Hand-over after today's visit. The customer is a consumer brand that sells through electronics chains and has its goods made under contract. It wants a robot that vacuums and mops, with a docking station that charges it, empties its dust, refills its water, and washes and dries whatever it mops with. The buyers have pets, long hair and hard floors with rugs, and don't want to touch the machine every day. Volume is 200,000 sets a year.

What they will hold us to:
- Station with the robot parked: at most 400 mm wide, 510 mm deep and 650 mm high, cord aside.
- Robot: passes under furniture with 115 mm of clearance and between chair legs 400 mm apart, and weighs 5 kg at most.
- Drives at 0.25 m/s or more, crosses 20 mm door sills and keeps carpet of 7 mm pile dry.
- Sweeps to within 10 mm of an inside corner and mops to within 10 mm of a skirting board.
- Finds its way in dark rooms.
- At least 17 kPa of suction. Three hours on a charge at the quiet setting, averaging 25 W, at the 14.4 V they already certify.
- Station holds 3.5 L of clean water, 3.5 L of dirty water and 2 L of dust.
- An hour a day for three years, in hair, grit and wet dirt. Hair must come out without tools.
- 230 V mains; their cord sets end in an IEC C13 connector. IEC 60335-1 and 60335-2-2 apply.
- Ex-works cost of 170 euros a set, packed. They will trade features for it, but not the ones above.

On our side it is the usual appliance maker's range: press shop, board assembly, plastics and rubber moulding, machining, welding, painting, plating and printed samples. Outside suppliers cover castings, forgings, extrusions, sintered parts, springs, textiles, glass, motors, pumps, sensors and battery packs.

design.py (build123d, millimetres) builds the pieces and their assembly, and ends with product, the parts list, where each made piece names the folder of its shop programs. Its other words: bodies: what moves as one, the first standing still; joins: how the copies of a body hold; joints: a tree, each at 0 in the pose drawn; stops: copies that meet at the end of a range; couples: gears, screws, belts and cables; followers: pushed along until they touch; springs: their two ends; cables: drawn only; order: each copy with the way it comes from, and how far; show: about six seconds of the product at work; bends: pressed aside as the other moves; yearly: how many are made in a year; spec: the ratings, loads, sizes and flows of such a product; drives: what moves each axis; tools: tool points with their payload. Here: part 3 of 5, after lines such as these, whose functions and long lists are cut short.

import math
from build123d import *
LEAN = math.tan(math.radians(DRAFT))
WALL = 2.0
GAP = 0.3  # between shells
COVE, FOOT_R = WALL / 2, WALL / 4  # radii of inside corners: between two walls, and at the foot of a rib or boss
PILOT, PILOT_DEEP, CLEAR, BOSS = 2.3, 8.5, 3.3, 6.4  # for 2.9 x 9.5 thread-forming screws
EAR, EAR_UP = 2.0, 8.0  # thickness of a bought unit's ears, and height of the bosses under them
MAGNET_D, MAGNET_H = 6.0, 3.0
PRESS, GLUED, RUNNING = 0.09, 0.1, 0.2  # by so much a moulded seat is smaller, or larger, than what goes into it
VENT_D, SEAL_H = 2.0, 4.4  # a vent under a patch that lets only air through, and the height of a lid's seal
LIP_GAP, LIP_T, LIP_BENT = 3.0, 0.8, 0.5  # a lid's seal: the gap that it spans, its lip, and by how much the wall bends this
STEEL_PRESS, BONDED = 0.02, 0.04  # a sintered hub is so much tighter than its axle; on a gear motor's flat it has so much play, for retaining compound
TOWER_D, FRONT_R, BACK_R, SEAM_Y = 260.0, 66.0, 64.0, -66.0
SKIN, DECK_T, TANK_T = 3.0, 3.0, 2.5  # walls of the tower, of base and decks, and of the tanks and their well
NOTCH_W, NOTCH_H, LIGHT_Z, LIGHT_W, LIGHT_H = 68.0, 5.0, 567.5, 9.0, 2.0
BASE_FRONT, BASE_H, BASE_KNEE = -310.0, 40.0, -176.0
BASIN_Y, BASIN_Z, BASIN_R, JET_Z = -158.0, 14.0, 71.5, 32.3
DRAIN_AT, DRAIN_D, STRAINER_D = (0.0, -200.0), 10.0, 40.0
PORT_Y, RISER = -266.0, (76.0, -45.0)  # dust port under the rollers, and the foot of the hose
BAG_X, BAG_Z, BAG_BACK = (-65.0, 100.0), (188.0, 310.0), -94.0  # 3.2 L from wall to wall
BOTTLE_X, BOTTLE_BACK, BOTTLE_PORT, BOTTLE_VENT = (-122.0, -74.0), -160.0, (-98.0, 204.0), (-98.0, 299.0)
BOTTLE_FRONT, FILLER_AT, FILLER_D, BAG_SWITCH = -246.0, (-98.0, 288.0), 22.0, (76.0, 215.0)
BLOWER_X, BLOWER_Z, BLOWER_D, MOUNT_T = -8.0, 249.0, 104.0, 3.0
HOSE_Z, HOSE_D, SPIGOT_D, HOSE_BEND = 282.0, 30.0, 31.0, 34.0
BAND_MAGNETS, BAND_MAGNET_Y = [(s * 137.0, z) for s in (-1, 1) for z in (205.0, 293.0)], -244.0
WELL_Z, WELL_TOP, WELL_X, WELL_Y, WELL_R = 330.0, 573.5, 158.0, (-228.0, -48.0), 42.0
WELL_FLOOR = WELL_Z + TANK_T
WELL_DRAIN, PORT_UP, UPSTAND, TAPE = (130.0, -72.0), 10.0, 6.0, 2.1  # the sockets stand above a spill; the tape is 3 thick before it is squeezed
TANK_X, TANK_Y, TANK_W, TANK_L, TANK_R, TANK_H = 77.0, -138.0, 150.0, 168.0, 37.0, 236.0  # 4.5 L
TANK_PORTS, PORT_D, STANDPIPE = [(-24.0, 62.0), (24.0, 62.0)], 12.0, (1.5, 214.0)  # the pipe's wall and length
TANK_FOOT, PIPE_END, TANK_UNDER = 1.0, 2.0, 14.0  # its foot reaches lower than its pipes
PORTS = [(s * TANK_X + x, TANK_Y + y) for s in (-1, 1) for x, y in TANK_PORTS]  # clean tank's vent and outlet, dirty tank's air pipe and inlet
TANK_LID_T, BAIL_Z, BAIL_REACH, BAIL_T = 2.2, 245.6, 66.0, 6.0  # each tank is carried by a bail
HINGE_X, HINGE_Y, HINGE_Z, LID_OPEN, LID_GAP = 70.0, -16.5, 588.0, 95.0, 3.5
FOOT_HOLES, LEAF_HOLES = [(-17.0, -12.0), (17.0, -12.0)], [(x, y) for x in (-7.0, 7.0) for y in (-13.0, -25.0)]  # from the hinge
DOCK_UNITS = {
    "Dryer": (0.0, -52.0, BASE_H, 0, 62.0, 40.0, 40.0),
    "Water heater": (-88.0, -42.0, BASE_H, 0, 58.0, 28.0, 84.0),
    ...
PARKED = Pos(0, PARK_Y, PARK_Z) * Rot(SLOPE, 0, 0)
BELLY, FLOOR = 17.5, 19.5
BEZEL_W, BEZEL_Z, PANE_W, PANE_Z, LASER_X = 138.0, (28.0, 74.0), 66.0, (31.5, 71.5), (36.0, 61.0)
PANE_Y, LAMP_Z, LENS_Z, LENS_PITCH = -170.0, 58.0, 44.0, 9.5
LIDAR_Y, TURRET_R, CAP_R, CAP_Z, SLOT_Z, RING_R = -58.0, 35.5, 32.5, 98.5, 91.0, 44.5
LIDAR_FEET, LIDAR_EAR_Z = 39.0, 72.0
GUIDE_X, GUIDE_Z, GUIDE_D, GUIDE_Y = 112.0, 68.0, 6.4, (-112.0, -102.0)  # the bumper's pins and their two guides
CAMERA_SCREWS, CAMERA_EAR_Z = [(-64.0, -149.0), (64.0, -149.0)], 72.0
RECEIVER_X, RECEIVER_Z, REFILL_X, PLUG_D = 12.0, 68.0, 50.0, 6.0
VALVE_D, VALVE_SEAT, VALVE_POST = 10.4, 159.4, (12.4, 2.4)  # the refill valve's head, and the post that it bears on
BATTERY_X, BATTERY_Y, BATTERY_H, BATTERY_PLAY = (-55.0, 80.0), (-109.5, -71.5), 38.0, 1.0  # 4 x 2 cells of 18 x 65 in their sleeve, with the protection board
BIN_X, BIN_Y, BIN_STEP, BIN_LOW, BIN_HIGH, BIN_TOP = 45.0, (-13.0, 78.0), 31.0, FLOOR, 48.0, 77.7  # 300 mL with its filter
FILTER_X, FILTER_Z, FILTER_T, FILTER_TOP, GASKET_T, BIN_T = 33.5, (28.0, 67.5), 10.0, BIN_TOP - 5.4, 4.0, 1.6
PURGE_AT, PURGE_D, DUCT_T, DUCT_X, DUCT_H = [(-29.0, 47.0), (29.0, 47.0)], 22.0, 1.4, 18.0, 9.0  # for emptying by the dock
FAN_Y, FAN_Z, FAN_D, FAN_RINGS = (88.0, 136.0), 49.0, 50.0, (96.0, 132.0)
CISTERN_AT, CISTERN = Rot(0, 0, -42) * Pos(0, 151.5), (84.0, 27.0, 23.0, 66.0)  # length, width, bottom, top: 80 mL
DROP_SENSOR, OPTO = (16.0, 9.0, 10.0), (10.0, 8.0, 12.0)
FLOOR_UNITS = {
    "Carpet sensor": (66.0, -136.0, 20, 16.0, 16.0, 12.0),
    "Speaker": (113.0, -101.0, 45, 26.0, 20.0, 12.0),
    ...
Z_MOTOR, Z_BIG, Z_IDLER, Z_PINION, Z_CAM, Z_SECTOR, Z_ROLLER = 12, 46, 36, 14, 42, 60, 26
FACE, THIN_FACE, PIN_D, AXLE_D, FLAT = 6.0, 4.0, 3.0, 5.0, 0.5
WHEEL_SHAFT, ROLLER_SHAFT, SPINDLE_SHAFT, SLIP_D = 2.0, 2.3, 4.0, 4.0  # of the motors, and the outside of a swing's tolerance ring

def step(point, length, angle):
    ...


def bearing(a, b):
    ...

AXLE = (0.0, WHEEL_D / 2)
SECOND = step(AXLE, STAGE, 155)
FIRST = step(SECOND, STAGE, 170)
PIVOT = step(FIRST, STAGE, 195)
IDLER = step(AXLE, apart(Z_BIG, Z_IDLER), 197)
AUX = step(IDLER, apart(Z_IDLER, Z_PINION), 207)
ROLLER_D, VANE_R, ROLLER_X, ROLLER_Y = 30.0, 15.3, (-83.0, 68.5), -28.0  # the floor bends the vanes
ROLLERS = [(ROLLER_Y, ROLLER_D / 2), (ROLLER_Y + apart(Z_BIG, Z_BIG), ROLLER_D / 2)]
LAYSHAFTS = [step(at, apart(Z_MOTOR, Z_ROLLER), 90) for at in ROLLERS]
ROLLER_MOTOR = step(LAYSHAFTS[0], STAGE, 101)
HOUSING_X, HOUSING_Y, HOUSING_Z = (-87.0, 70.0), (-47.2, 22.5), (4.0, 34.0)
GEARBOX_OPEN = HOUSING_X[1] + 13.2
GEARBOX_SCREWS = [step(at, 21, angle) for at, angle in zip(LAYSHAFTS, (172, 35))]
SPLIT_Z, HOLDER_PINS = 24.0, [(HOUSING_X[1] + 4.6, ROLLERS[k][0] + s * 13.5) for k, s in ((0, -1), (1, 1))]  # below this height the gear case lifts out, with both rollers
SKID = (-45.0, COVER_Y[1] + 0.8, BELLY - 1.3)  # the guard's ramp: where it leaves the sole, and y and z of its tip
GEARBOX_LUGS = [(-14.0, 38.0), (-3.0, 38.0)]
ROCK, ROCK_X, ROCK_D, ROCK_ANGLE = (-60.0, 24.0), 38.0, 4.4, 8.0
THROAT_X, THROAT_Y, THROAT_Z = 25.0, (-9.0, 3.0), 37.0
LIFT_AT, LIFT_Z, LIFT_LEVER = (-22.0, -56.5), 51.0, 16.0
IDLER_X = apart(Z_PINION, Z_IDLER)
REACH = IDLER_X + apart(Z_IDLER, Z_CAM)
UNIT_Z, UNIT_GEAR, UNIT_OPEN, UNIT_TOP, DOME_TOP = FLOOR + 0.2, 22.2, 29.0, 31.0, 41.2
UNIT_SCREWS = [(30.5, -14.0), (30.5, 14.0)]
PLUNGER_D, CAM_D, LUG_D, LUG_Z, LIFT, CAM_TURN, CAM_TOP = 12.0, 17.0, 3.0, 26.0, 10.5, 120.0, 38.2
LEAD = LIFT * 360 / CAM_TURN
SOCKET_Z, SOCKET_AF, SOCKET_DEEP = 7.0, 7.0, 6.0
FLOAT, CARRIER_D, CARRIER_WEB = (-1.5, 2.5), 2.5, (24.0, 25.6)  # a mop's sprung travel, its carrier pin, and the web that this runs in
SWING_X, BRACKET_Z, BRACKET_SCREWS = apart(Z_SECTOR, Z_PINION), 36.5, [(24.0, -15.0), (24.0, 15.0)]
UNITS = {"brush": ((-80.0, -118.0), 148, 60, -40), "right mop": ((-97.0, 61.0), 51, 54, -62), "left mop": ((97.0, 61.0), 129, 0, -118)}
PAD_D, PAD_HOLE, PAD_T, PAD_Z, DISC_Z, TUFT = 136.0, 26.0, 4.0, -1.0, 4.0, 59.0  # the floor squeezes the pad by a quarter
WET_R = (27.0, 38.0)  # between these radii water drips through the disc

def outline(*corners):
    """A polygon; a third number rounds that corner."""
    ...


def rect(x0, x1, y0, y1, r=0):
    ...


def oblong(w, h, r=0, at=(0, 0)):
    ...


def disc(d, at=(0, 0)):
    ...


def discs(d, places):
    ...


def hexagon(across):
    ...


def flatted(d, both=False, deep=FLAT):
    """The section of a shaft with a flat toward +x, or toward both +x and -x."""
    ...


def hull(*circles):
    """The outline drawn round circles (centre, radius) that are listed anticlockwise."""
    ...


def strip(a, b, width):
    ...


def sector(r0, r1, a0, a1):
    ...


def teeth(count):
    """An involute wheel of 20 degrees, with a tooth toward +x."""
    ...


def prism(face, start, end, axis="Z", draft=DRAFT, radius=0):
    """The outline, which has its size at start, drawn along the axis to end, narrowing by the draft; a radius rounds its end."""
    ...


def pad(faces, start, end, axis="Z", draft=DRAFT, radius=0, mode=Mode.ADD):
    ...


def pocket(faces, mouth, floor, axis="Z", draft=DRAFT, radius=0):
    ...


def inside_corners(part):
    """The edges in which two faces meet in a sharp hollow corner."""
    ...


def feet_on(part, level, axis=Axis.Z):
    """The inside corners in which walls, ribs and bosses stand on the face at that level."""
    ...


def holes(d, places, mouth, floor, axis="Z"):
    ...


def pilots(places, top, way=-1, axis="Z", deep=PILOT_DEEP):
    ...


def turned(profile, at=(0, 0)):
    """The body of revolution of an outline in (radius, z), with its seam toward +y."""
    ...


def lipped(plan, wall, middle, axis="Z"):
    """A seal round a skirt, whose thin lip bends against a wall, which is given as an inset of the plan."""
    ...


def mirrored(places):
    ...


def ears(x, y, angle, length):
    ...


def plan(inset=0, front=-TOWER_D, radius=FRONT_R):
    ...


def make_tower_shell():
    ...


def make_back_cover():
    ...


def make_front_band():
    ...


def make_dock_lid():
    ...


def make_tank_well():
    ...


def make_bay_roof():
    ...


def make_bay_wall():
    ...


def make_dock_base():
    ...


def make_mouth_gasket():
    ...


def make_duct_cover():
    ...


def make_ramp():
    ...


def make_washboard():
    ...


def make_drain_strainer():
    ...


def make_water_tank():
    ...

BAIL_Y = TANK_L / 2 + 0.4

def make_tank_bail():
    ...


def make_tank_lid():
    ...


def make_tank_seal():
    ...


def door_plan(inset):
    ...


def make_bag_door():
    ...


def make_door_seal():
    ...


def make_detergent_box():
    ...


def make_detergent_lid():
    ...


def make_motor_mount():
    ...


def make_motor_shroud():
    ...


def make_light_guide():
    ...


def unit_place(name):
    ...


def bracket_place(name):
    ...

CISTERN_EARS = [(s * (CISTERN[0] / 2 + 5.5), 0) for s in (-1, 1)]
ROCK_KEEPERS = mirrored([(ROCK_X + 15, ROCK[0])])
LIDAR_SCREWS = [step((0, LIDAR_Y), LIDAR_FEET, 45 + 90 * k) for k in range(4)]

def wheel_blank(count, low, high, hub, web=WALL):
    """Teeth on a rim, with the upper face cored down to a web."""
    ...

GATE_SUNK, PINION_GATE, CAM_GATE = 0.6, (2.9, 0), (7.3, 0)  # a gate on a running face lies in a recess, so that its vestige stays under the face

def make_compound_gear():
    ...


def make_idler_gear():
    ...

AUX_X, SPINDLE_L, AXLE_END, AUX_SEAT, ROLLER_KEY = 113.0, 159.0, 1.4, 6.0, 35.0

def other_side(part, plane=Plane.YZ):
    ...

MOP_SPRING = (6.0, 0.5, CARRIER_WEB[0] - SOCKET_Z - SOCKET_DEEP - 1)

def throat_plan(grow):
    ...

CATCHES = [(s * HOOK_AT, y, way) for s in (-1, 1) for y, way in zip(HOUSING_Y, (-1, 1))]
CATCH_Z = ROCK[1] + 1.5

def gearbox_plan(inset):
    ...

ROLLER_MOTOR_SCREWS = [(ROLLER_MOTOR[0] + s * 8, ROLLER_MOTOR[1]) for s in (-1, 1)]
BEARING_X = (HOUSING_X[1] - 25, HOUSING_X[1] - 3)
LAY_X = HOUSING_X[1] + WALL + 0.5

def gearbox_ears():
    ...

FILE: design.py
def make_roller_gearbox():
    x, floor = HOUSING_X[1], HOUSING_X[1] + WALL
    with BuildPart() as p:
        pad([gearbox_plan(0), *gearbox_ears()], GEARBOX_OPEN, x, "X")
        pocket(gearbox_plan(1.8), GEARBOX_OPEN, floor, "X")
        pilots(GEARBOX_SCREWS, GEARBOX_OPEN, -1, "X", 11)
        pad([oblong(7.6, 22, 2, (y + s * 0.5, SPLIT_Z)) for s, (_, y) in zip((-1, 1), HOLDER_PINS)], x + 1, LAY_X + FACE - 0.1, "X")
        pocket(rect(-60, 40, 0, SPLIT_Z), x, GEARBOX_OPEN, "X", 0)
        holes(PIN_D + 0.08, HOLDER_PINS, SPLIT_Z, SPLIT_Z + 9.6)
        pad(discs(6, LAYSHAFTS), x - 0.7, LAY_X - 0.15, "X", 0)
        holes(PIN_D + 0.02, LAYSHAFTS, GEARBOX_OPEN, x + 0.5, "X")
        holes(8.2, [ROLLER_MOTOR], x, floor, "X")
        holes(2.7, ROLLER_MOTOR_SCREWS, x, floor, "X")
        holes(CLEAR, GEARBOX_LUGS, x, floor, "X")
    return p.part


def make_roller_holder():
    x, floor, rim, low = HOUSING_X[1], HOUSING_X[1] + WALL, GEARBOX_OPEN - 0.2, HOUSING_Z[0]
    with BuildPart() as p:  # the rollers' shared end piece: it sits on two pins, and the brush guard holds it in
        pad(gearbox_plan(0), x, rim, "X")
        pad([rect(*HOUSING_Y, low, SPLIT_Z), rect(ROLLERS[0][0] - 12, ROLLERS[1][0] + 12, low - WALL, SPLIT_Z)], floor, x, "X", 0)  # shuts the end of the housing, and leans on it
        pocket(gearbox_plan(1.8), rim, floor, "X")
        pad([oblong(6.6, 20, 2, (y, SPLIT_Z)) for _, y in HOLDER_PINS], x + 1, LAY_X + FACE - 0.1, "X")
        pocket(rect(-60, 40, SPLIT_Z, 70), x, rim, "X", 0)
        holes(PIN_D - PRESS, HOLDER_PINS, SPLIT_Z, SPLIT_Z - 8.8)
        pad(discs(14.8, ROLLERS), x, BEARING_X[0] - 1, "X")
        pocket(discs(10.99, ROLLERS), floor, BEARING_X[1], "X")  # 685 bearings, 0.01 to 0.11 tight
        pocket(discs(11.01, ROLLERS), BEARING_X[0] - 1, BEARING_X[0] + 5, "X")
        pocket(discs(9.9, ROLLERS), BEARING_X[1], BEARING_X[0] + 5, "X")
    return p.part


def make_gearbox_cover():
    out = GEARBOX_OPEN + WALL
    with BuildPart() as p:
        pad([gearbox_plan(0), *gearbox_ears()], GEARBOX_OPEN, out, "X", 0)
        holes(CLEAR, GEARBOX_SCREWS, out, GEARBOX_OPEN, "X")
        pad(discs(6, LAYSHAFTS), GEARBOX_OPEN - 0.25, out + 0.6, "X", 0)
        holes(PIN_D + 0.02, LAYSHAFTS, GEARBOX_OPEN - 1, GEARBOX_OPEN + 1.4, "X")
    return p.part


ROLLER_L, ROLLER_START = ROLLER_X[1] - ROLLER_X[0], LAY_X + FACE - ROLLER_X[1]
BELL = ROLLER_X[1] - BEARING_X[0] + 1.5
CORE_AF, CORE_L = 7.4, 115.0
CORE_BORE = [(s * x, s * y) for s in (1, -1) for x, y in ((2.04, -1.7), (2.04, 1.7), (0.8, 2.55), (-0.8, 2.55))]  # slides on the spindle's flats


def make_roller_core():
    with BuildPart() as p:
        pad(hexagon(CORE_AF) - outline(*CORE_BORE), 0, CORE_L, draft=0)
    return p.part


def roller_room():
    """What a roller leaves free: its core, and beyond this a socket that grips the spindle's tip."""
    return prism(hexagon(CORE_AF), BELL, BELL + CORE_L, draft=0) + prism(flatted(AXLE_D - 0.3, True), BELL + CORE_L, SPINDLE_L - ROLLER_START + 0.5, draft=0)


def roller(vanes, thick, twist):
    """Spiral vanes on a sleeve, which pulls off its spindle by hand; the bell at z = 0 covers the bearings' boss, and the far end is open for hair."""
    blade = Face(Wire.make_polygon([(3, -thick * 0.7), (VANE_R, -thick * 0.4), (VANE_R, thick * 0.4), (3, thick * 0.7)]))
    section = (disc(11) + [Rot(0, 0, 20 + 360 * k / vanes) * blade for k in range(vanes)]).face()
    with BuildPart() as p:
        add(turned([(0, 0), (9.6, 0), (9.6, BELL + 1.5), (4, BELL + 7), (0, BELL + 7)]))
        add(Pos(0, 0, 1.2) * Solid.extrude_linear_with_rotation(section, (0, 0, 0), (0, 0, ROLLER_L - 1.2), twist))
        pocket(disc(16.2), 0, BELL)
        add(roller_room(), mode=Mode.SUBTRACT)
    return p.part


def make_vane_roller():
    return roller(4, 1.6, 90)


def make_bristle_roller():
    return roller(6, 1.2, -90)


LATCH_TAPER = 3.0  # degrees, on each side
LATCH_W, LATCH_RIB = 7.0, 1.4  # widths at the root: a latch, and the rib along each of its edges


def latch_room(at, width):
    return prism(oblong(width, 12, 0, at), HOUSING_Z[0] - WALL, CATCH_Z + 4, draft=LATCH_TAPER)


def make_brush_guard():
    (x0, x1), (y0, y1), low, (heel, tip, up) = HOUSING_X, HOUSING_Y, HOUSING_Z[0], SKID
    rise, end = (up - low + WALL) / (heel - tip), GEARBOX_OPEN + 3
    with BuildPart() as p:
        pad(rect(x0, x1 + 4, heel, y1 + 0.5), low, low - WALL, draft=0)
        pocket([rect(x0 + 2.6, x1 - 2.1, ROLLERS[0][0] - 12, ROLLERS[1][0] + 12, 1), rect(x1 - 0.2, x1 + 5, ROLLERS[0][0] - 12.3, ROLLERS[1][0] + 12.3)], low, low - WALL, draft=0)
        pad(oblong(x1 - x0 - 2, 3, 0, ((x0 + x1) / 2, (ROLLERS[0][0] + ROLLERS[1][0]) / 2)), low, low - WALL, draft=0)
        pad([rect(x0 + 2.1, x1 - 10, *sorted((y - way * 2.3, y - way * 3.8))) for y, way in zip(HOUSING_Y, (-1, 1))], low, low + 2.5, draft=3)  # locate it in the mouth
        # four ribbed latches reach up over the housing's catches, and hold the rollers' gears in mesh; their backs slope, and let go at a pull
        back = [(2.9, low - WALL), (2.65, CATCH_Z + 3.2), (1.6, CATCH_Z + 3.2)]
        hook = [(1.35, low - WALL), *back, (0.35, CATCH_Z + 1.1), (0.35, CATCH_Z + 0.5), (1.35, CATCH_Z - 0.05), (1.55, low)]
        rib = [(0.1, low - WALL), *back, (1.45, CATCH_Z - 4), (0.45, CATCH_Z - 5)]
        for x, y, way in CATCHES:
            if way > 0:
                pad(oblong(14, 3.4, 0, (x - math.copysign(1.5, x), y + 1.2)), low, low - WALL, draft=0)
            hooked, ribbed = (prism(outline(*[(y + way * d, z) for d, z in side][::way]), x - LATCH_W, x + LATCH_W, "X", 0) for side in (hook, rib))
            add(hooked & latch_room((x, y), LATCH_W))
            add((ribbed & latch_room((x, y), LATCH_W + 2 * LATCH_RIB)) - latch_room((x, y), LATCH_W))
        # a ramp over the whole width, from behind the bottom plate down to the sole, carries it over sills and rugs
        pad(outline((heel, low - WALL), (heel, low), (y0 - 0.2, low), (y0 - 0.3, low + rise * (heel - y0 + 0.3)), (tip + 1 / rise, up + 1), (tip, up + 1), (tip, up)), x0, end, "X", 0)
        pocket(outline((heel, low - WALL), (tip, up), (tip, 0), (heel, 0)), x0 - 1, end + 1, "X", 0)
        for x, y, way in CATCHES:  # a window under each barb
            add(prism(rect(x - LATCH_W, x + LATCH_W, *sorted((y - way * 1.0, y + way * 1.56))), low + 3, low - WALL, draft=0) & latch_room((x, y), LATCH_W), mode=Mode.SUBTRACT)
    return p.part


BELLOWS_TOP = BIN_HIGH + 0.4  # the bin presses it down; the lift lever sets by how much


def make_throat_bellows():
    folds = [(HOUSING_Z[1], 0), (THROAT_Z + 0.5, 0), (42.5, 2.5), (BIN_HIGH - 1, 0), (BELLOWS_TOP, 0)]
    with BuildPart() as p:
        add(Solid.make_loft([Pos(0, 0, z) * throat_plan(WALL + out + 0.55).outer_wire() for z, out in folds], ruled=True))
        add(Solid.make_loft([Pos(0, 0, z) * throat_plan(WALL + out - 0.25).outer_wire() for z, out in folds], ruled=True), mode=Mode.SUBTRACT)
        pad(throat_plan(WALL) - throat_plan(0.4), BIN_HIGH - 1, BELLOWS_TOP, draft=0)  # sealing rim
    return p.part


def make_lift_lever():
    with BuildPart() as p:
        pad([disc(7), strip((0, 0), (LIFT_LEVER - 1, 0), 3), disc(5, (LIFT_LEVER, 0))], 0, 4, draft=0)
        pocket(flatted(PIN_D + BONDED), 0, 4, draft=0)
    return p.part


# ================================================================ robot: spindle units
def unit_plan(inset):
    return hull(((0, 0), 16 - inset), ((REACH, 0), 18 - inset))


SPINDLE_MOTOR_SCREWS = [(0, s * 8.5) for s in (-1, 1)]
SWING_MOTOR_SCREWS = [(SWING_X, s * 4.5) for s in (-1, 1)]
SEAL_Z = BELLY - 0.2
CAM_FOOT = SEAL_Z + 3.2


def make_spindle_case():
    floor = UNIT_Z + WALL
    with BuildPart() as p:
        pad(unit_plan(0), UNIT_OPEN, UNIT_Z)
        pocket(unit_plan(1.6), UNIT_OPEN, floor)
        pad(discs(6, UNIT_SCREWS), floor, UNIT_OPEN)
        pilots(UNIT_SCREWS, UNIT_OPEN, deep=8.2)
        pad([disc(8), disc(22.2, (REACH, 0))], UNIT_Z, SEAL_Z)
        pad(disc(12), UNIT_Z, FLOOR, draft=0)
        pocket(disc(4.4), floor, SEAL_Z + 1.8)
        pad([disc(6, (IDLER_X, 0)), disc(20.5, (REACH, 0))], floor, UNIT_GEAR - 0.1, draft=0)
        holes(PIN_D + 0.02, [(IDLER_X, 0)], UNIT_Z + 0.6, UNIT_GEAR)
        holes(CAM_D + 0.25, [(REACH, 0)], SEAL_Z, UNIT_GEAR)
        holes(19, [(REACH, 0)], SEAL_Z, SEAL_Z + 3)  # lip seal 12 x 19 x 3
        pocket(disc(19.8, (REACH, 0)), SEAL_Z, SEAL_Z + 0.5, draft=45)
    return p.part


def make_lip_seal():
    lip, shell = PLUNGER_D / 2 - 0.4, 9.6
    with BuildPart() as p:  # 12 x 19 x 3; the groove between lip and shell faces the grease
        add(turned([(lip, 0), (shell, 0), (shell, 3), (8.6, 3), (8.4, 1.2), (7, 1.2), (6.3, 3), (lip, 3)]))
    return p.part


def make_spindle_lid():
    with BuildPart() as p:
        pad(unit_plan(0), UNIT_OPEN, UNIT_TOP, draft=0)
        pad((teeth(Z_SECTOR) & sector(10, 30, 99, 261)).face(), UNIT_OPEN, UNIT_OPEN + FACE, draft=0)
        pocket(sector(9, 18.2, 95, 265), UNIT_OPEN + FACE, UNIT_TOP)
        pad(disc(29.4) - disc(25.6), UNIT_TOP, BRACKET_Z + 2.5, draft=0)
        pad(unit_plan(1.75) - unit_plan(2.9) - discs(7, UNIT_SCREWS), UNIT_OPEN, UNIT_OPEN - 0.6, draft=0)  # register
        pad(disc(CAM_D + 4.6, (REACH, 0)), UNIT_TOP, DOME_TOP)
        pocket(disc(CAM_D + 1.2, (REACH, 0)), UNIT_OPEN, DOME_TOP - 1.5)
        holes(5.8, [(REACH, 0)], DOME_TOP, DOME_TOP - 1.5)
        holes(7.1, [(0, 0)], UNIT_OPEN, UNIT_TOP)
        holes(3.2, SPINDLE_MOTOR_SCREWS, UNIT_OPEN, UNIT_TOP)
        holes(CLEAR, UNIT_SCREWS, UNIT_OPEN, UNIT_TOP)
        holes(PIN_D + 0.02, [(IDLER_X, 0)], UNIT_OPEN, UNIT_TOP - 0.6)  # the idler's pin is shut in
    return p.part


def ramps(root, tip, side):
    """The two helical ramps under (1) or over (-1) the plunger's lugs."""
    low, high = sorted((root, tip))
    flank = (low - 0.5 - LUG_Z) * 360 / LEAD + side * 24
    band = Solid.extrude_linear_with_rotation(Pos(0, 0, low - 0.5) * sector(5, 10, *sorted((flank, flank + side * 150))), (0, 0, low - 0.5), (0, 0, high - low + 1), (high - low + 1) * 360 / LEAD)
    ramp = prism(sector(PLUNGER_D / 2 + 0.2, CAM_D / 2, -16 if side < 0 else 0, CAM_TURN + 14.5), root, tip) & band
    return [Rot(0, 0, a) * ramp for a in (0, 180)]


def make_cam_gear():
    web = UNIT_GEAR + WALL
    with BuildPart() as p:
        wheel_blank(Z_CAM, UNIT_GEAR, UNIT_GEAR + FACE, 0)
        pad(disc(CAM_D), UNIT_GEAR, CAM_FOOT, draft=0)
        add(ramps(web - 0.2, LUG_Z + LIFT - 1.6, 1))
        holes(PLUNGER_D + 0.3, [(0, 0)], SEAL_Z, web)
        pocket(oblong(4, 2.6, 0, CAM_GATE), CAM_FOOT, CAM_FOOT + GATE_SUNK, draft=10)
    return p.part

def make_cam_cap():
    with BuildPart() as p:
        pad(disc(CAM_D + 0.2), CAM_TOP, CAM_TOP + 1.3, draft=0)
        pad(disc(5.6), CAM_TOP + 1.3, DOME_TOP, draft=0)
        holes(CARRIER_D + 0.6, [(0, 0)], CAM_TOP, DOME_TOP)
        add(ramps(CAM_TOP + 0.2, LUG_Z + 1.6, -1))
        # the legs stand on the gear, and end the lugs' travel
        pad([sector(PLUNGER_D / 2 + 0.21, CAM_D / 2 - 0.01, a + CAM_TURN + 14.6, a + 166.2) for a in (0, 180)], CAM_TOP, UNIT_GEAR + WALL)
    return p.part


def make_left_cam_gear():
    return other_side(make_cam_gear(), Plane.XZ)


def make_left_cam_cap():
    return other_side(make_cam_cap(), Plane.XZ)


PLUNGER_TOP, CLIP_SLOT = LUG_Z + 1.6, 5.6
STUD_WEB, STUD_D = SOCKET_Z + SOCKET_DEEP + 1.6, 5.2  # top of the web through which the side brush snaps, and the neck of its stud


def plunger_blank():
    widest = disc(PLUNGER_D + 2 * LEAN * (LUG_Z - SEAL_Z - 1))  # so that it is 12 where the seal's lip runs in work
    pad(widest, LUG_Z, SOCKET_Z)
    pad(widest, LUG_Z, PLUNGER_TOP)
    pad(disc(LUG_D, (0, LUG_Z)), -CAM_D / 2 + 0.1, CAM_D / 2 - 0.1, "X", 0)


def make_brush_plunger():
    seat = SOCKET_Z + SOCKET_DEEP
    with BuildPart() as p:
        plunger_blank()
        pocket(disc(8.4), PLUNGER_TOP, STUD_WEB)
        pocket(hexagon(SOCKET_AF + 0.25), SOCKET_Z, seat)
        holes(STUD_D + 0.2, [(0, 0)], seat - 1, STUD_WEB + 1)
    return p.part


def make_mop_plunger():
    deep = SOCKET_Z + SOCKET_DEEP + FLOAT[1] + 1.3
    with BuildPart() as p:  # the disc floats in its socket, under a spring
        plunger_blank()
        pocket(hexagon(SOCKET_AF + 0.35), SOCKET_Z, deep)
        pocket(disc(MOP_SPRING[0] + 0.8), deep, CARRIER_WEB[0])
        pocket(oblong(CLIP_SLOT, PLUNGER_D + 2), PLUNGER_TOP, CARRIER_WEB[1])
        holes(CARRIER_D + RUNNING, [(0, 0)], *CARRIER_WEB)
    return p.part


def make_swing_bracket():
    with BuildPart() as p:
        pad(hull(((0, 0), 17.2), (BRACKET_SCREWS[0], 4.4), ((SWING_X, 0), 7.5), (BRACKET_SCREWS[1], 4.4)), BRACKET_Z + WALL, BRACKET_Z, draft=2)
        pad(disc(33.6), BRACKET_Z, UNIT_TOP + GAP, draft=2)
        pocket(disc(29.78), UNIT_TOP, BRACKET_Z + WALL)
        holes(CLEAR, BRACKET_SCREWS, BRACKET_Z, BRACKET_Z + WALL)
        holes(4.1, [(SWING_X, 0)], BRACKET_Z, BRACKET_Z + WALL)
        holes(1.8, SWING_MOTOR_SCREWS, BRACKET_Z, BRACKET_Z + WALL)
    return p.part


def make_mop_disc():
    seat, stop = SOCKET_Z + SOCKET_DEEP, SOCKET_Z - FLOAT[1]
    with BuildPart() as p:
        pad(disc(PAD_D - 8), DISC_Z, DISC_Z + 1.5, draft=0)
        pad([disc(16)] + [strip(step((0, 0), 6, a), step((0, 0), PAD_D / 2 - 8, a), 1.4) for a in range(0, 360, 45)], DISC_Z + 1.5, SOCKET_Z - 0.4, draft=0)
        pad(disc(2 * WET_R[1] + 4) - disc(2 * WET_R[1] + 1.2), DISC_Z + 1.5, SOCKET_Z - 0.4, draft=0)  # a dam round the windows
        pocket([sector(*WET_R, a + 4, a + 41) for a in range(0, 360, 45)], DISC_Z, DISC_Z + 1.5, draft=0)
        pad(disc(16), DISC_Z, stop - 1.5)
        pocket(disc(PLUNGER_D + 1), SOCKET_Z, stop)
        pad(hexagon(SOCKET_AF + 0.1), stop, seat)
        holes(4 + GLUED, [(0, 0)], seat, seat - MAGNET_H)
        pocket(disc(3.6), stop - 1.5, seat - MAGNET_H - 1.2)
    return p.part


def make_mop_pad():
    with BuildPart() as p:
        pad(disc(PAD_D) - disc(PAD_HOLE), 0, PAD_T, draft=0)
    return p.part


HUB_Z, HUB_EDGE = 3.4, 5.4  # the brush's hub stays so far above the floor, and its edge


def make_side_brush():
    seat = SOCKET_Z + SOCKET_DEEP
    side = outline((6, 6.2), (6, HUB_Z + 0.2), (28, 2.4), (TUFT - 14, 0.4), (TUFT, -0.4), (TUFT, 0.8), (TUFT - 14, 2), (28, 5))  # the floor bends the tips
    plan = outline((6, -3), (30, -2), (TUFT + 1, -3.5), (TUFT + 1, -2), (36, -0.75), (TUFT + 1, -0.7), (TUFT + 1, 0.7), (36, 0.75), (TUFT + 1, 2), (TUFT + 1, 3.5), (30, 2), (6, 3))
    arm = prism(side, -5, 5, "Y", 0) & prism(plan, -1, 7, draft=0)
    with BuildPart() as p:
        add(turned([(0, HUB_Z), (6.5, HUB_Z), (10.5, HUB_EDGE), (10.5, SOCKET_Z - 0.4), (0, SOCKET_Z - 0.4)]))
        add([Rot(0, 0, 120 * k) * arm for k in range(3)])
        pad(hexagon(SOCKET_AF), SOCKET_Z - 0.4, seat)
        # a hollow stud, whose head gives way when the brush is pushed on or pulled off
        r = STUD_D / 2
        add(turned([(0, seat - 1), (r, seat - 1), (r, STUD_WEB), (r + 0.3, STUD_WEB + 0.4), (r + 0.3, STUD_WEB + 0.8), (r - 0.5, STUD_WEB + 3), (0, STUD_WEB + 3)]))
        pocket(disc(3.6), HUB_Z, STUD_WEB + 2)
    return p.part


# ================================================================ robot: air and water
def bin_plan(inset, front=BIN_Y[0]):
    return rect(-BIN_X + inset, BIN_X - inset, front + inset, BIN_Y[1] - inset, max(4 - inset, 0))


def bin_body(inset):
    """The bin as a solid, with round lower edges; under the shelf it stays flat, where the bellows seal."""
    radius = 1.5 * BIN_T - inset
    return prism(bin_plan(inset), BIN_TOP, BIN_HIGH + inset, radius=radius if inset else 0) + prism(bin_plan(inset, BIN_STEP - 0.6), BIN_TOP, BIN_LOW + inset, radius=radius)


FILTER_Y = BIN_Y[1] - BIN_T - 0.7 * GASKET_T  # the ribs in front of the filter squeeze its gasket
BIN_SKIRT, SHELF = BIN_T + LIP_GAP, BIN_HIGH + BIN_T
DUCT_TOP, FLAP = SHELF + DUCT_H + DUCT_T, (-THROAT_X - 1, THROAT_X + 1, -10.0, 6.5)


def filter_window(grow):
    return rect(-FILTER_X - grow, FILTER_X + grow, FILTER_Z[0] - grow, FILTER_Z[1] + grow, 2 + grow)


def make_dust_bin():
    with BuildPart() as p:
        add(bin_body(0))
        fillet(feet_on(p.part, BIN_HIGH), BIN_T / 2)
        add(bin_body(BIN_T), mode=Mode.SUBTRACT)
        add([prism(oblong(8, 2.4, 0, (s * (BIN_X - 4), FILTER_Y - FILTER_T - 0.67)), BIN_LOW + 1, FILTER_TOP - 1) & bin_body(0.8) for s in (-1, 1)])
        fillet(inside_corners(p.part), FOOT_R)
        pocket(throat_plan(0), BIN_HIGH, SHELF)
        for at in PURGE_AT:  # seats of the umbrella valves
            pocket([disc(3, at), *[Pos(*at) * sector(3.2, PURGE_D / 2 - 2, a + 16, a + 104) for a in (0, 120, 240)]], BIN_LOW, BIN_LOW + BIN_T, draft=0)
        pocket(filter_window(0), BIN_Y[1] + 1, BIN_Y[1] - 3, "Y")
    return p.part


def pickup_plan(grow):
    right = [(THROAT_X + 1 + grow, THROAT_Y[0] - 0.3 - grow), (THROAT_X + 1 + grow, 6 + grow), (DUCT_X + grow, 12 + grow), (DUCT_X + grow, BIN_STEP + 1.4 + DUCT_H + grow)]
    return outline(*right, *[(-x, y) for x, y in reversed(right)])


def make_pickup_duct():
    """Dirt comes in through the flap on its roof. The dock's suction shuts the flap and opens the valves in the sump, whose air sweeps the floor
    into this duct's mouth, up to the throat and out between the rollers, which run backward."""
    mouth = BIN_LOW + BIN_T + 7
    with BuildPart() as p:
        pad(pickup_plan(DUCT_T), mouth, DUCT_TOP)
        pocket(pickup_plan(0), mouth, DUCT_TOP - DUCT_T)
        fillet(inside_corners(p.part), DUCT_T / 2)
        pocket(rect(-BIN_X, BIN_X, BIN_Y[0], BIN_STEP + 1.7), mouth - 1, SHELF, draft=0)
        pocket(rect(-THROAT_X + 1, THROAT_X - 1, -5.5, 4.5, 2), DUCT_TOP, DUCT_TOP - DUCT_T)
    return p.part


FLAP_T, FLAP_WEB, FLAP_STEP = 2.0, 0.8, -2.5  # the plate that bears the dock's suction, the web on which it hinges, and where they meet


def make_throat_flap():
    x0, x1, y0, y1 = FLAP
    section = outline((y0, 0), (y1, 0), (y1, FLAP_T), (FLAP_STEP + 0.5, FLAP_T, 0.5), (FLAP_STEP, FLAP_WEB, 0.5), (y0, FLAP_WEB))
    with BuildPart() as p:  # bonded along its front edge
        add(prism(section, x0, x1, "X", 0) & prism(rect(*FLAP, 2), 0, FLAP_T, draft=0))
    return p.part


def make_bin_lid():
    with BuildPart() as p:
        pad(bin_plan(0), BIN_TOP, BIN_TOP + WALL, draft=0)
        pad(bin_plan(BIN_SKIRT) - bin_plan(BIN_SKIRT + 1.4), BIN_TOP, FILTER_TOP + 0.3)  # carries the seal, and holds the filter down
        pad([oblong(19.2, 25.2, 6.6, (s * 15, 44)) for s in (-1, 1)], BIN_TOP, BIN_TOP - 8, draft=3, radius=COVE + 1.6)
        fillet(feet_on(p.part, BIN_TOP).filter_by_position(Axis.X, -25, 25).filter_by_position(Axis.Y, 30, 58), COVE)
        pocket([oblong(16, 22, 5, (s * 15, 44)) for s in (-1, 1)], BIN_TOP + WALL, BIN_TOP - 6.4, draft=3, radius=COVE)
    return p.part


def make_bin_seal():
    with BuildPart() as p:
        lipped(bin_plan, BIN_T, BIN_TOP - SEAL_H / 2)
    return p.part


GASKET_W = 4.2


def make_filter_gasket():
    with BuildPart() as p:
        pad(filter_window(GASKET_W) - filter_window(0), 0, GASKET_T, draft=0)
    return p.part


def make_fan_boot():
    at, y = (0, FAN_Z), BIN_Y[1] - 1.1  # the bin presses its lip back
    with BuildPart() as p:
        pad(filter_window(GASKET_W + 2.2), y, y + 7, "Y", 0)
        pad(disc(FAN_D + 5, at), y + 5, FAN_RINGS[0] + 4, "Y", 0)
        pocket(filter_window(GASKET_W + 0.2), y, y + 5, "Y")
        holes(FAN_D - 10, [at], y, FAN_Y[0], "Y")
        holes(FAN_D * 0.95, [at], FAN_RINGS[0] + 4, FAN_Y[0], "Y")
        pad([disc(FAN_D + 8, at) - disc(FAN_D + 4, at) & oblong(70, 30, 0, at)], FAN_RINGS[0] - 3.4, FAN_RINGS[0] - 1.3, "Y", 0)
    return p.part


def make_fan_mount():
    r = FAN_D / 2
    with BuildPart() as p:
        add(turned([(r - 3, 0), (r + 2.5, 0), (r + 2.5, 10), (r - 0.6, 10), (r - 0.6, WALL), (r - 3, WALL)]))
    return p.part


CISTERN_PORTS = [(-30.0, 0.0), (30.0, 0.0), (0.0, 0.0)]  # refill, pump, and the overflow, which is also the vent


def cistern_plan(inset):
    return oblong(CISTERN[0] - 2 * inset, CISTERN[1] - 2 * inset, 6 - inset)


def make_cistern():
    with BuildPart() as p:
        pad(cistern_plan(0), CISTERN[3], CISTERN[2])
        pocket(cistern_plan(1.5), CISTERN[3], CISTERN[2] + 1.5)
    return p.part


def make_cistern_lid():
    top = CISTERN[3]
    with BuildPart() as p:
        pad([cistern_plan(0), strip(*CISTERN_EARS, 8)], top, top + WALL, draft=0)
        pad(cistern_plan(1.55) - cistern_plan(2.8), top, top - 2, draft=0)
        holes(CLEAR, CISTERN_EARS, top, top + WALL)
        pad(disc(PLUG_D + 3.6, CISTERN_PORTS[1]), top, CISTERN[2] + 3)  # the pump draws from the floor
        pocket(discs(PLUG_D + GLUED, CISTERN_PORTS), top + WALL, CISTERN[2])
    return p.part


def make_screw(d=2.9, length=9.5, head=5.5, high=2.4, tip=2.3):
    with BuildPart() as p:
        add(turned([(0, -length), (0.3 if tip > 1 else d / 2 - tip, -length), (d / 2, tip - length), (d / 2, 0), (head / 2, 0), (head / 2, high * 0.55), (head * 0.32, high), (0, high)]))
        pocket([oblong(head / 2, d / 5), oblong(d / 5, head / 2)], high, high * 0.45, draft=0)
    return p.part


def ring(outer, inner, high):
    with BuildPart() as p:
        pad(disc(outer) - disc(inner) if inner else disc(outer), 0, high, draft=0)
    return p.part


def make_tolerance_ring():
    band, bore = 0.1, PIN_D - STEEL_PRESS
    with BuildPart() as p:
        add(ring(bore + 2 * band, bore, 5))
        pad([sector(bore / 2 + band / 2, (SLIP_D + STEEL_PRESS) / 2, a - 4, a + 4) for a in range(20, 360, 40)], 1, 4, draft=0)
        pocket(rect(0, SLIP_D, -0.15, 0.15), 0, 5, draft=0)
    return p.part


def dowel(d, length):
    with BuildPart() as p:
        add(ring(d, 0, length))
        chamfer(p.edges().filter_by(GeomType.CIRCLE), 0.3)
    return p.part


def motor_case(body, length, boss, shaft, thread, places, back=None, edge=0):
    """A motor's can behind its face at z = 0, with tapped holes and an end cap that carries its plug."""
    with BuildPart() as p:
        pad(body, -length, 0, draft=0, radius=edge)
        pad(disc(boss), 0, 0.7, draft=0)
        if back:
            pad(back[0], -length, -length - back[1], draft=0)
        holes(shaft + 0.06, [(0, 0)], 1, -8)
        holes(thread, places, 0, -4.5)
    return p.part


def motor_shaft(d, out, flat=False):
    with BuildPart() as p:
        pad(disc(d), -7.9, out, draft=0)
        if flat:
            pocket(rect(d / 2 - FLAT, d, -d, d), 1.7, out, draft=0)
    return p.part


def tapped(d, pitch, places):
    return [{"male": False, "d": d, "pitch": pitch, "from": [x, y, 0], "to": [x, y, -4.5]} for x, y in places]


WIDE_HOLES, ROLLER_HOLES, MICRO_HOLES = [(0, -8.5), (0, 8.5)], [(-8, 0), (8, 0)], [(0, -4.5), (0, 4.5)]


def unit(length, width, high, motor=False):
    """A sensor, pump or module that stands between two screw bosses on its ears."""
    places = ears(0, 0, 0, length)
    with BuildPart() as p:
        pad(oblong(length, width, min(width / 5, 3)), 1.5, high * 0.4 if motor else high, draft=0)
        if motor:
            pad(disc(width - 2), high * 0.4, high, draft=0)
        pad(strip(*places, 6.4), EAR_UP, EAR_UP + EAR, draft=0)
        holes(CLEAR - 0.1, places, EAR_UP, EAR_UP + EAR)
    return p.part


def plug(length, bore=0, behind=5, flange=9):
    """A round fitting that goes into a wall up to its flange."""
    with BuildPart() as p:
        pad(disc(PLUG_D), 0, length, draft=0)
        pad(disc(flange), 0, -1.5, draft=0)
        pad(disc(5), -1.5, -behind, draft=0)
        if bore:
            holes(bore, [(0, 0)], length, -behind)
    return p.part


def make_refill_nozzle():
    r = PLUG_D / 2
    folds = [(2.4, 7), (4.4, 8.2), (2.4, 9.4), (4.4, 10.6), (2.4, 11.8), (4.4, 13), (3.6, 14.2)]
    with BuildPart() as p:  # the wall lies between its flange and its bead; the parked robot squeezes its bellows by half their stroke, which seats the cone in the valve
        add(turned([(0.9, -5), (2.5, -5), (2.5, -1.5), (4.5, -1.5), (4.5, 0), (r, 0), (r, 5.7), (4.2, 5.7), *folds, (3.4, 17.3), (1.3, 19.6), (0.9, 19.6)]))
    return p.part


def make_refill_valve():
    with BuildPart() as p:  # the nozzle pushes its head onto the seat at z = 0; its mouth is a funnel
        add(turned([(1.2, -8), (2.4, -8), (2.4, -3), (PLUG_D / 2, -3), (PLUG_D / 2, 0), (VALVE_D / 2, 0), (VALVE_D / 2, 6.2), (4.6, 6.2), (1.2, 2.6)]))
    return p.part


def make_bung():
    r = FILLER_D / 2
    with BuildPart() as p:
        add(turned([(0, 2.5), (r + 4, 2.5), (r + 4, 0), (r + 0.25, 0), (r + 0.25, -6), (r - 0.6, -7.5), (r - 2, -7.5), (r - 2, 0), (0, 0)]))
        pad(oblong(2, 16), 2.5, 9, draft=0)  # pull tab
    return p.part


def make_pipe_valve():
    with BuildPart() as p:  # a cage that is glued on the top of a standpipe, at z = 0
        pad(disc(18), -7, 14, draft=0)
        holes(PORT_D + GLUED, [(0, 0)], -7, 0)
        holes(PORT_D - 2 * STANDPIPE[0], [(0, 0)], 0, 12)
        pocket([oblong(20, 5), oblong(5, 20)], 3, 11, draft=0)
    return p.part


def make_well_tape():
    with BuildPart() as p:
        pad(plan(SKIN + TAPE - 3) - plan(SKIN + TAPE), WELL_TOP + 0.2, WELL_TOP + UPSTAND, draft=0)
    return p.part


def make_umbrella_valve():
    with BuildPart() as p:  # the floor lies between its cap and its bead
        add(turned([(0, -BIN_T - 1.6), (1.4, -BIN_T - 1.6), (2.3, -BIN_T), (1.6, -BIN_T), (1.6, 0), (PURGE_D / 2, 0), (PURGE_D / 2, 0.4), (3, 1.5), (0, 1.5)]))
    return p.part


CLIP_AT = CARRIER_WEB[1] - FLOAT[0]


def make_carrier_pin():
    r, seat = CARRIER_D / 2, SOCKET_Z + SOCKET_DEEP
    with BuildPart() as p:  # the disc's magnet holds on its head
        add(turned([(0, seat), (3.2, seat), (3.2, seat + 1), (r, seat + 1), (r, CLIP_AT), (0.95, CLIP_AT), (0.95, CLIP_AT + 0.54), (r, CLIP_AT + 0.54), (r, CLIP_AT + 1.3), (0, CLIP_AT + 1.3)]))
    return p.part


def make_e_clip():
    with BuildPart() as p:
        pad(disc(4.5) - disc(1.9) - oblong(3, 1.6, 0, (1.5, 0)), 0, 0.5, draft=0)
    return p.part


def make_battery_socket():
    with BuildPart() as p:  # it stands on the pack, in the roof of the well
        top = BATTERY_PLAY + WALL
        add(turned([(2, 0), (5, 0), (5, top), (7, top), (7, top + 1), (2.6, top + 1)]))
    return p.part


def push_on_ring(d, outer):
    with BuildPart() as p:
        pad(disc(outer) - disc(d - PRESS), 0, -0.3, draft=0)
        pocket([Rot(0, 0, a) * oblong(d + 3, 0.6) for a in (0, 60, 120)], 0, -0.3, draft=0)
    return p.part


def make_hose_elbow(wall, d=PLUG_D, bore=3.0, drop=7.0):
    with BuildPart() as p:
        pad(disc(d), 0, -drop - bore / 2 - 1.5, draft=0)
        pad(disc(d + 3), -wall, -wall - 1, draft=0)
        pad(disc(bore + 2, (0, -drop)), 0, 12, "Y", 0)
        holes(bore, [(0, 0)], 0, -drop - bore / 2 - 0.2)
        holes(bore - 0.1, [(0, -drop)], 0, 12, "Y")
    return p.part


def make_battery():
    with BuildPart() as p:
        pad(rect(*BATTERY_Y, BELLY, BELLY + BATTERY_H, 9), *BATTERY_X, "X", 0)
    return p.part


def make_camera():
    low, high = PANE_Z[0] + 1.5, CAMERA_EAR_Z - 2
    with BuildPart() as p:
        pad(rect(-31, 31, low, high, 5), PANE_Y + WALL, -151, "Y", 0)
        pad([rect(-55, 55, -155, -149.5), rect(-60, 60, -153, -149.5)], low, high, draft=0)
        pad(discs(13, mirrored([(47, -155)])), low, high, draft=0)  # the two line lasers
        pad([strip(at, (math.copysign(52, at[0]), -152.5), 6.4) for at in CAMERA_SCREWS], high - EAR, high, draft=0)
        holes(CLEAR - 0.1, CAMERA_SCREWS, high - EAR, high)
        lenses = [(k * LENS_PITCH, LENS_Z) for k in (-1, 0, 1)]
        pad(discs(7, lenses), PANE_Y + WALL, PANE_Y + 0.7, "Y", 0)
        pocket(discs(4.4, lenses), PANE_Y + 0.7, PANE_Y + 1.5, "Y", 30)
    return p.part


def make_lamp():
    with BuildPart() as p:
        pad(oblong(9, 8, 1, (0, LAMP_Z)), PANE_Y + WALL, PANE_Y + 0.2, "Y", 0)
    return p.part


def make_lidar_base():
    feet = [(x, y - LIDAR_Y) for x, y in LIDAR_SCREWS]
    with BuildPart() as p:
        pad([disc(65), strip((0, 0), (-42, 0), 20)], 59, 75, draft=0)  # with the belt motor beside it
        pad([strip((0, 0), at, 8) for at in feet], LIDAR_EAR_Z - EAR, LIDAR_EAR_Z, draft=0)
        holes(CLEAR - 0.1, feet, LIDAR_EAR_Z - EAR, LIDAR_EAR_Z)
        holes(25.1, [(0, 0)], 75, 66)
    return p.part


def make_lidar_head():
    with BuildPart() as p:
        pad(disc(25), 66.1, 76, draft=0)
        pad(disc(56), 76, 95, draft=2)
        pocket([oblong(15, 7, 3, (-9, 87)), oblong(7, 7, 3, (10, 87))], -30, -22, "Y", 0)
    return p.part


def make_fan():
    length = FAN_Y[1] - FAN_Y[0]
    with BuildPart() as p:  # its inlet is at z = 0
        pad(disc(FAN_D), 0, length, draft=0)
        holes(FAN_D - 4, [(0, 0)], 0, 16)
        pocket([sector(16, 21, a + 8, a + 82) for a in range(0, 360, 90)], 16, length, draft=0)
        holes(3.06, [(0, 0)], 16, 30)
    return p.part


def make_impeller():
    with BuildPart() as p:
        pad(disc(3), 4, 29.9, draft=0)
        add(turned([(0, 4), (4, 4), (8, 11), (FAN_D / 2 - 3, 14), (FAN_D / 2 - 3, 15), (0, 15)]))
        pad([strip(step((0, 0), 8, a), step((0, 0), FAN_D / 2 - 4, a + 40), 0.8) for a in range(0, 360, 40)], 6, 14.5, draft=0)
    return p.part


def make_filter():
    half = BIN_X - BIN_T - 0.6
    with BuildPart() as p:  # its frame tapers as the bin does
        pad(rect(-half, half, FILTER_Y - FILTER_T, FILTER_Y, 1), FILTER_TOP, BIN_LOW + BIN_T, radius=BIN_T / 2)
        for face, way in ((FILTER_Y, -1), (FILTER_Y - FILTER_T, 1)):
            pocket([rect(x - 1, x + 1, *FILTER_Z) for x in range(-30, 31, 4)], face, face + 4 * way, "Y", 0)
    return p.part


def make_suction_motor():
    length = -SKIN - BAG_BACK - SKIN - 2 * MOUNT_T
    with BuildPart() as p:
        add(turned([(18, 0), (BLOWER_D / 2, 0), (BLOWER_D / 2, 30), (36, 34), (36, length - 14), (BLOWER_D / 2, length - 12), (BLOWER_D / 2, length), (0, length), (0, 12), (18, 12)]))
    return p.part


def make_dust_hose():
    (x, y), start = RISER, BAG_BACK + SKIN + 1
    with BuildLine() as path:
        FilletPolyline((x, start, HOSE_Z), (x, y, HOSE_Z), (x, y, BASE_H + 1), radius=HOSE_BEND)
    with BuildPart() as p:
        sweep(Plane.XZ.offset(-start) * (disc(HOSE_D + 4, (x, HOSE_Z)) - disc(HOSE_D, (x, HOSE_Z))), path.line)
    return p.part


def make_dust_bag():
    with BuildPart() as p:
        pad(door_plan(5), BAG_BACK - 6, -TOWER_D + 24, "Y", 0)
        pad(rect(RISER[0] - 24, RISER[0] + 20, BAG_Z[0] + 1.8, HOSE_Z + 22, 6), BAG_BACK - 6, BAG_BACK, "Y", 0, COVE)  # its card collar
        pad(rect(BAG_X[1] - 5.5, BAG_X[1] - 2.5, BLOWER_Z - 25, BLOWER_Z + 25), BAG_BACK - 1, -TOWER_D + 18, "Y", 0)  # the collar's handle, which reaches to the door
        pocket(door_plan(6), BAG_BACK - 7, -TOWER_D + 25, "Y", 0)
        holes(HOSE_D, [(RISER[0], HOSE_Z)], BAG_BACK, BAG_BACK - 8, "Y")
    return p.part


def hinge_tail():
    """The leaf's tail, as it lies when the lid is shut; open, it bears on the foot."""
    return Rot(0, 0, -25) * rect(0, 10, -3, 0)


def make_hinge_foot():
    low, stop = WELL_TOP - HINGE_Z, [step((0, 0), r, -25 - LID_OPEN) for r in (4, 10)]
    face = [step(at, 3, -115 - LID_OPEN) for at in stop]
    with BuildPart() as p:
        pad([disc(5), outline((-4, low), (6, low), (2, 0), (-2, 0))], -12, -0.1, "X", 0)
        pad(disc(2.4), -0.1, 12, "X", 0)
        pad(rect(-21, 21, -16, 9, 2) - rect(-10.5, 10.5, -17, -9.8), low, low + 3, draft=0)
        pad(outline(face[0], (-9.4, face[0][1]), (-9.4, low), (face[1][0], low), face[1]), 6.2, 12, "X", 0)  # stop
        pad(discs(7, FOOT_HOLES), low, low + 9, draft=0)
        holes(3, FOOT_HOLES, low, low + 9)
    return p.part


def make_hinge_leaf():
    with BuildPart() as p:
        pad(disc(5), 0.1, 12, "X", 0)
        pad(outline((-2.4, 0), (-9.6, -7), (-9.6, -10), (-3, -10), (1.5, -1.5)), 0.1, 6, "X", 0)
        pad(hinge_tail(), 6.4, 12, "X", 0)
        pad(rect(-12, 12, -28.5, -9.6), -10, -7.5, draft=0)
        holes(2.44, [(0, 0)], 0, 12, "X")
        holes(CLEAR - 0.1, LEAF_HOLES, -10, -7.5)
    return p.part


def make_socket(d, wall):
    r = d / 2
    with BuildPart() as p:  # a grommet with a funnel: the wall lies between its flange and its bead
        barb, bore = max(d / 3, 2.5), max(d / 4, 1.5)
        add(turned([(bore, -16), (barb, -16), (barb, -11), (r + 2, -11), (r + 2, -wall - 2), (r + 2.9, -wall), (r + 2, -wall), (r + 2, 0), (r + 4, 0), (r + 4, 2), (r + 2.5, 2), (r - 0.3, -1), (r - 0.3, -9.2), (bore, -9.2)]))
    return p.part


def make_scale_inhibitor():
    with BuildPart() as p:  # pushed on the outlet inside the clean tank, where a hand can change it; it draws through its skirt
        pad(disc(28), 0, 70, draft=0)
        pad(disc(28) - disc(PORT_D + 6), 0, -6, draft=0)
        holes(PORT_D - PRESS, [(0, 0)], 0, 16)
    return p.part


def make_level_switch():
    with BuildPart() as p:
        pad(oblong(8, 22, 1), 0, 5, draft=0)
    return p.part


def panel_part(w, h, deep, proud):
    """A socket or switch that snaps into a panel, whose face is z = 0."""
    with BuildPart() as p:
        pad(oblong(w, h), 0, -deep, draft=0)
        pad(oblong(w + 2, h + 2.3, 1), 0, 2, draft=0)
        pad([outline(*[(s * (w / 2 + x), z) for x, z in ((0, -SKIN - 6), (0.6, -SKIN - 0.05), (0, -SKIN - 0.05))][::s]) for s in (-1, 1)], -3, 3, "Y", 0)
        pad([oblong(0.8, 4.8, 0, (s * 3.5, 0)) for s in (-1, 1)], -deep, -deep - 6, draft=0)
        if proud:
            pad(outline((-8.3, 2), (8.3, 2), (8.3, 2 + proud), (-8.3, 2.6)), -5, 5, "Y", 0)
        else:
            pocket(outline((-12, -8), (12, -8), (12, 3), (7, 8), (-7, 8), (-12, 3)), 2, -13, draft=0)
            pad([oblong(2, 4, 0, at) for at in ((-7, -2), (0, 2), (7, -2))], -13, -1, draft=0)
    return p.part


# ================================================================ places
DOWN, UPWARD = Rot(0, 0, 0), Rot(180, 0, 0)  # the way a screw points
FROM_BACK, FROM_FRONT = Rot(-90, 0, 0), Rot(90, 0, 0)
SIDES = (1, -1)  # the robot's left, then its right


def dock(x, y, z, turn=DOWN):
    return Pos(x, y, z) * turn


def robot(x, y, z, turn=DOWN):
    return PARKED * Pos(x, y, z) * turn


def abeam(side, at, x, phase=0):
    """On an axis across the robot through (y, z), pointing outward."""
    return PARKED * Plane.YZ.location * Pos(*at, side * x) * Rot(0, 0, phase) * (DOWN if side > 0 else UPWARD)


def on_unit(name, x, y, z, phase=0, turn=DOWN):
    return PARKED * unit_place(name) * Pos(x, y, z) * Rot(0, 0, phase) * turn


def on_bracket(name, x, y, z, phase=0, turn=DOWN):
    return PARKED * bracket_place(name) * Pos(x, y, z) * Rot(0, 0, phase) * turn


def meshed(phase, driver, toward, follower):
    """The angle at which a follower's teeth lie in the driver's gaps."""
    return toward + 180 + 180 / follower - (phase - toward) * driver / follower


FIRST_PHASE = meshed(0, Z_MOTOR, bearing(PIVOT, FIRST), Z_BIG)
SECOND_PHASE = meshed(FIRST_PHASE, Z_MOTOR, bearing(FIRST, SECOND), Z_BIG)
AXLE_PHASE = meshed(SECOND_PHASE, Z_MOTOR, bearing(SECOND, AXLE), Z_BIG)
IDLER_PHASE = meshed(AXLE_PHASE, Z_BIG, bearing(AXLE, IDLER), Z_IDLER)
AUX_PHASE = meshed(IDLER_PHASE, Z_IDLER, bearing(IDLER, AUX), Z_PINION)
LAY_PHASES = [first := meshed(0, Z_MOTOR, bearing(ROLLER_MOTOR, LAYSHAFTS[0]), Z_BIG), meshed(first, Z_BIG, 0, Z_BIG)]
ROLLER_PHASES = [meshed(phase, Z_MOTOR, -90, Z_ROLLER) for phase in LAY_PHASES]
CAM_PHASE = 34
UNIT_IDLER_PHASE = meshed(CAM_PHASE, Z_CAM, 180, Z_IDLER)
UNIT_PINION_PHASE = meshed(UNIT_IDLER_PHASE, Z_IDLER, 180, Z_PINION)
SWINGING, MOPPING = ("brush", "right mop"), ("right mop", "left mop")
SWING_PHASE = {name: meshed(UNITS[name][1] - UNITS[name][3], Z_SECTOR, 0, Z_PINION) for name in SWINGING}
TANK_Z = WELL_FLOOR - TANK_FOOT
PIPE_TOP = TANK_Z + PIPE_END + STANDPIPE[1]
LEVELS = [(*PORTS[0], 366.0), (*PORTS[2], 528.0)]  # clean tank empty, dirty tank full
HINGES = [dock(s * HINGE_X, HINGE_Y, HINGE_Z) for s in (-1, 1)]
DOCK_EARS = [(*at, z + EAR_UP + EAR) for x, y, z, angle, length, *_ in DOCK_UNITS.values() for at in ears(x, y, angle, length)]
KEEPERS = [robot(*at, ROCK[1] + ROCK_D / 2 + 0.2) for at in ROCK_KEEPERS] + [robot(s * GUIDE_X, GUIDE_Y[1] + 1.1, GUIDE_Z, FROM_BACK) for s in (-1, 1)]


def dock_unit(name, motor=False):
    x, y, z, angle, *size = DOCK_UNITS[name]
    return dock(x, y, z, Rot(0, 0, angle)) * unit(*size, motor)


def floor_unit(name, motor=False):
    x, y, angle, *size = FLOOR_UNITS[name]
    return robot(x, y, FLOOR, Rot(0, 0, angle)) * unit(*size, motor)


def each(piece, places):
    return [place * piece for place in places]


if __name__ == "__main__":
    screw, magnet, idler, compound = make_screw(), dowel(MAGNET_D, MAGNET_H), make_idler_gear(), make_compound_gear()
    micro_screw, small_screw, motor_screw = make_screw(1.6, 4, 3.2, 1.3, 0.2), make_screw(2.5, 5, 5, 2.1, 0.3), make_screw(3, 5, 5.6, 2.4, 0.35)
    micro_motor = motor_case(oblong(10, 12, 1), 9, 4, PIN_D, 1.6, MICRO_HOLES, (disc(12) & oblong(10, 12), 20))
    tank, tank_lid, opto, patch, magnet_float = make_water_tank(), make_tank_lid(), unit(*OPTO), ring(12, 0, 0.3), ring(30, PORT_D + GLUED, 16)
    assembly = Compound(children=[
        # dock
        dock(0, 0, 0) * make_dock_base(),  # Dock base-1
        dock(0, 0, 0) * make_duct_cover(),  # Duct cover-1
        dock(0, 0, 0) * make_ramp(),  # Ramp-1
        PARKED * make_mouth_gasket(),  # Mouth gasket-1
        PARKED * make_washboard(),  # Washboard-1
        dock(0, 0, 0) * make_bay_wall(),  # Bay wall-1
        dock(0, 0, 0) * make_bay_roof(),  # Bay roof-1
        dock(0, 0, 0) * make_tank_well(),  # Tank well-1
        dock(0, 0, 0) * make_well_tape(),  # Well tape-1
        dock(*DRAIN_AT, BASIN_Z) * make_drain_strainer(),  # Drain strainer-1
        dock(0, 0, 0) * make_tower_shell(),  # Tower shell-1
        dock(0, 0, 0) * make_back_cover(),  # Back cover-1
        dock(0, 0, 0) * make_front_band(),  # Front band-1
        dock(0, 0, 0) * make_dock_lid(),  # Dock lid-1
        *each(make_hinge_foot(), HINGES),  # Hinge foot
        *each(make_hinge_leaf(), HINGES),  # Hinge leaf
        dock(0, -TOWER_D + SKIN, LIGHT_Z, FROM_FRONT) * make_light_guide(),  # Light guide-1
        dock(0, -TOWER_D + SKIN + WALL, LIGHT_Z, FROM_BACK) * ring(5, 0, 3),  # Status LED-1
        *each(magnet, [dock(x, BAND_MAGNET_Y, z, turn) for turn in (FROM_BACK, FROM_FRONT) for x, z in BAND_MAGNETS]),  # Band magnet
        dock(0, 0, 0) * make_bag_door(),  # Bag door-1
        dock(0, 0, 0) * make_door_seal(),  # Door seal-1
        dock(0, 0, 0) * make_dust_bag(),  # Dust bag-1
        dock(0, 0, 0) * make_dust_hose(),  # Dust hose-1
        dock(0, 0, 0) * make_detergent_box(),  # Detergent box-1
        dock(0, 0, 0) * make_detergent_lid(),  # Detergent lid-1
        dock(BOTTLE_PORT[0], BOTTLE_BACK - 4, BOTTLE_PORT[1], FROM_BACK) * plug(11, 2),  # Detergent valve-1
        dock(BOTTLE_PORT[0], BOTTLE_BACK, BOTTLE_PORT[1], FROM_FRONT) * make_socket(PLUG_D, SKIN),  # Detergent socket-1
        dock(BOTTLE_VENT[0], BOTTLE_BACK - 2, BOTTLE_VENT[1], FROM_BACK) * patch,  # Vent patch-1
        dock(FILLER_AT[0], BOTTLE_FRONT, FILLER_AT[1], FROM_FRONT) * make_bung(),  # Detergent bung-1
        dock(BAG_SWITCH[0], BAG_BACK + SKIN, BAG_SWITCH[1], FROM_FRONT) * plug(SKIN, flange=16),  # Bag switch-1
        dock(BLOWER_X, BAG_BACK + SKIN + MOUNT_T, BLOWER_Z, FROM_BACK) * make_suction_motor(),  # Suction motor-1
        *each(make_motor_mount(), [dock(BLOWER_X, BAG_BACK + SKIN, BLOWER_Z, FROM_BACK), dock(BLOWER_X, -SKIN, BLOWER_Z, FROM_FRONT)]),  # Motor mount
        dock(BLOWER_X, BAG_BACK + SKIN + 0.2, BLOWER_Z, FROM_BACK) * make_motor_shroud(),  # Motor shroud-1
        dock(-TANK_X, TANK_Y, TANK_Z) * tank,  # Clean tank-1
        dock(TANK_X, TANK_Y, TANK_Z) * tank,  # Dirty tank-1
        *each(tank_lid, [dock(s * TANK_X, TANK_Y, TANK_Z + TANK_H) for s in (-1, 1)]),  # Tank lid
        *each(make_tank_seal(), [dock(s * TANK_X, TANK_Y, TANK_Z + TANK_H) for s in (-1, 1)]),  # Tank seal

        *each(make_tank_bail(), [dock(s * TANK_X, TANK_Y, TANK_Z + BAIL_Z) for s in (-1, 1)]),  # Tank bail
        *each(dowel(PIN_D, 10), [dock(s * TANK_X, TANK_Y + way * (BAIL_Y + BAIL_T), TANK_Z + BAIL_Z, turn) for s in (-1, 1) for way, turn in ((-1, FROM_BACK), (1, FROM_FRONT))]),  # Bail pin
        *each(make_socket(PORT_D, TANK_T), [dock(*at, WELL_FLOOR + PORT_UP) for at in PORTS[1:]]),  # Tank socket
        dock(*PORTS[1], TANK_Z + PIPE_END) * ring(PORT_D, 4, 36),  # Tank valve-1
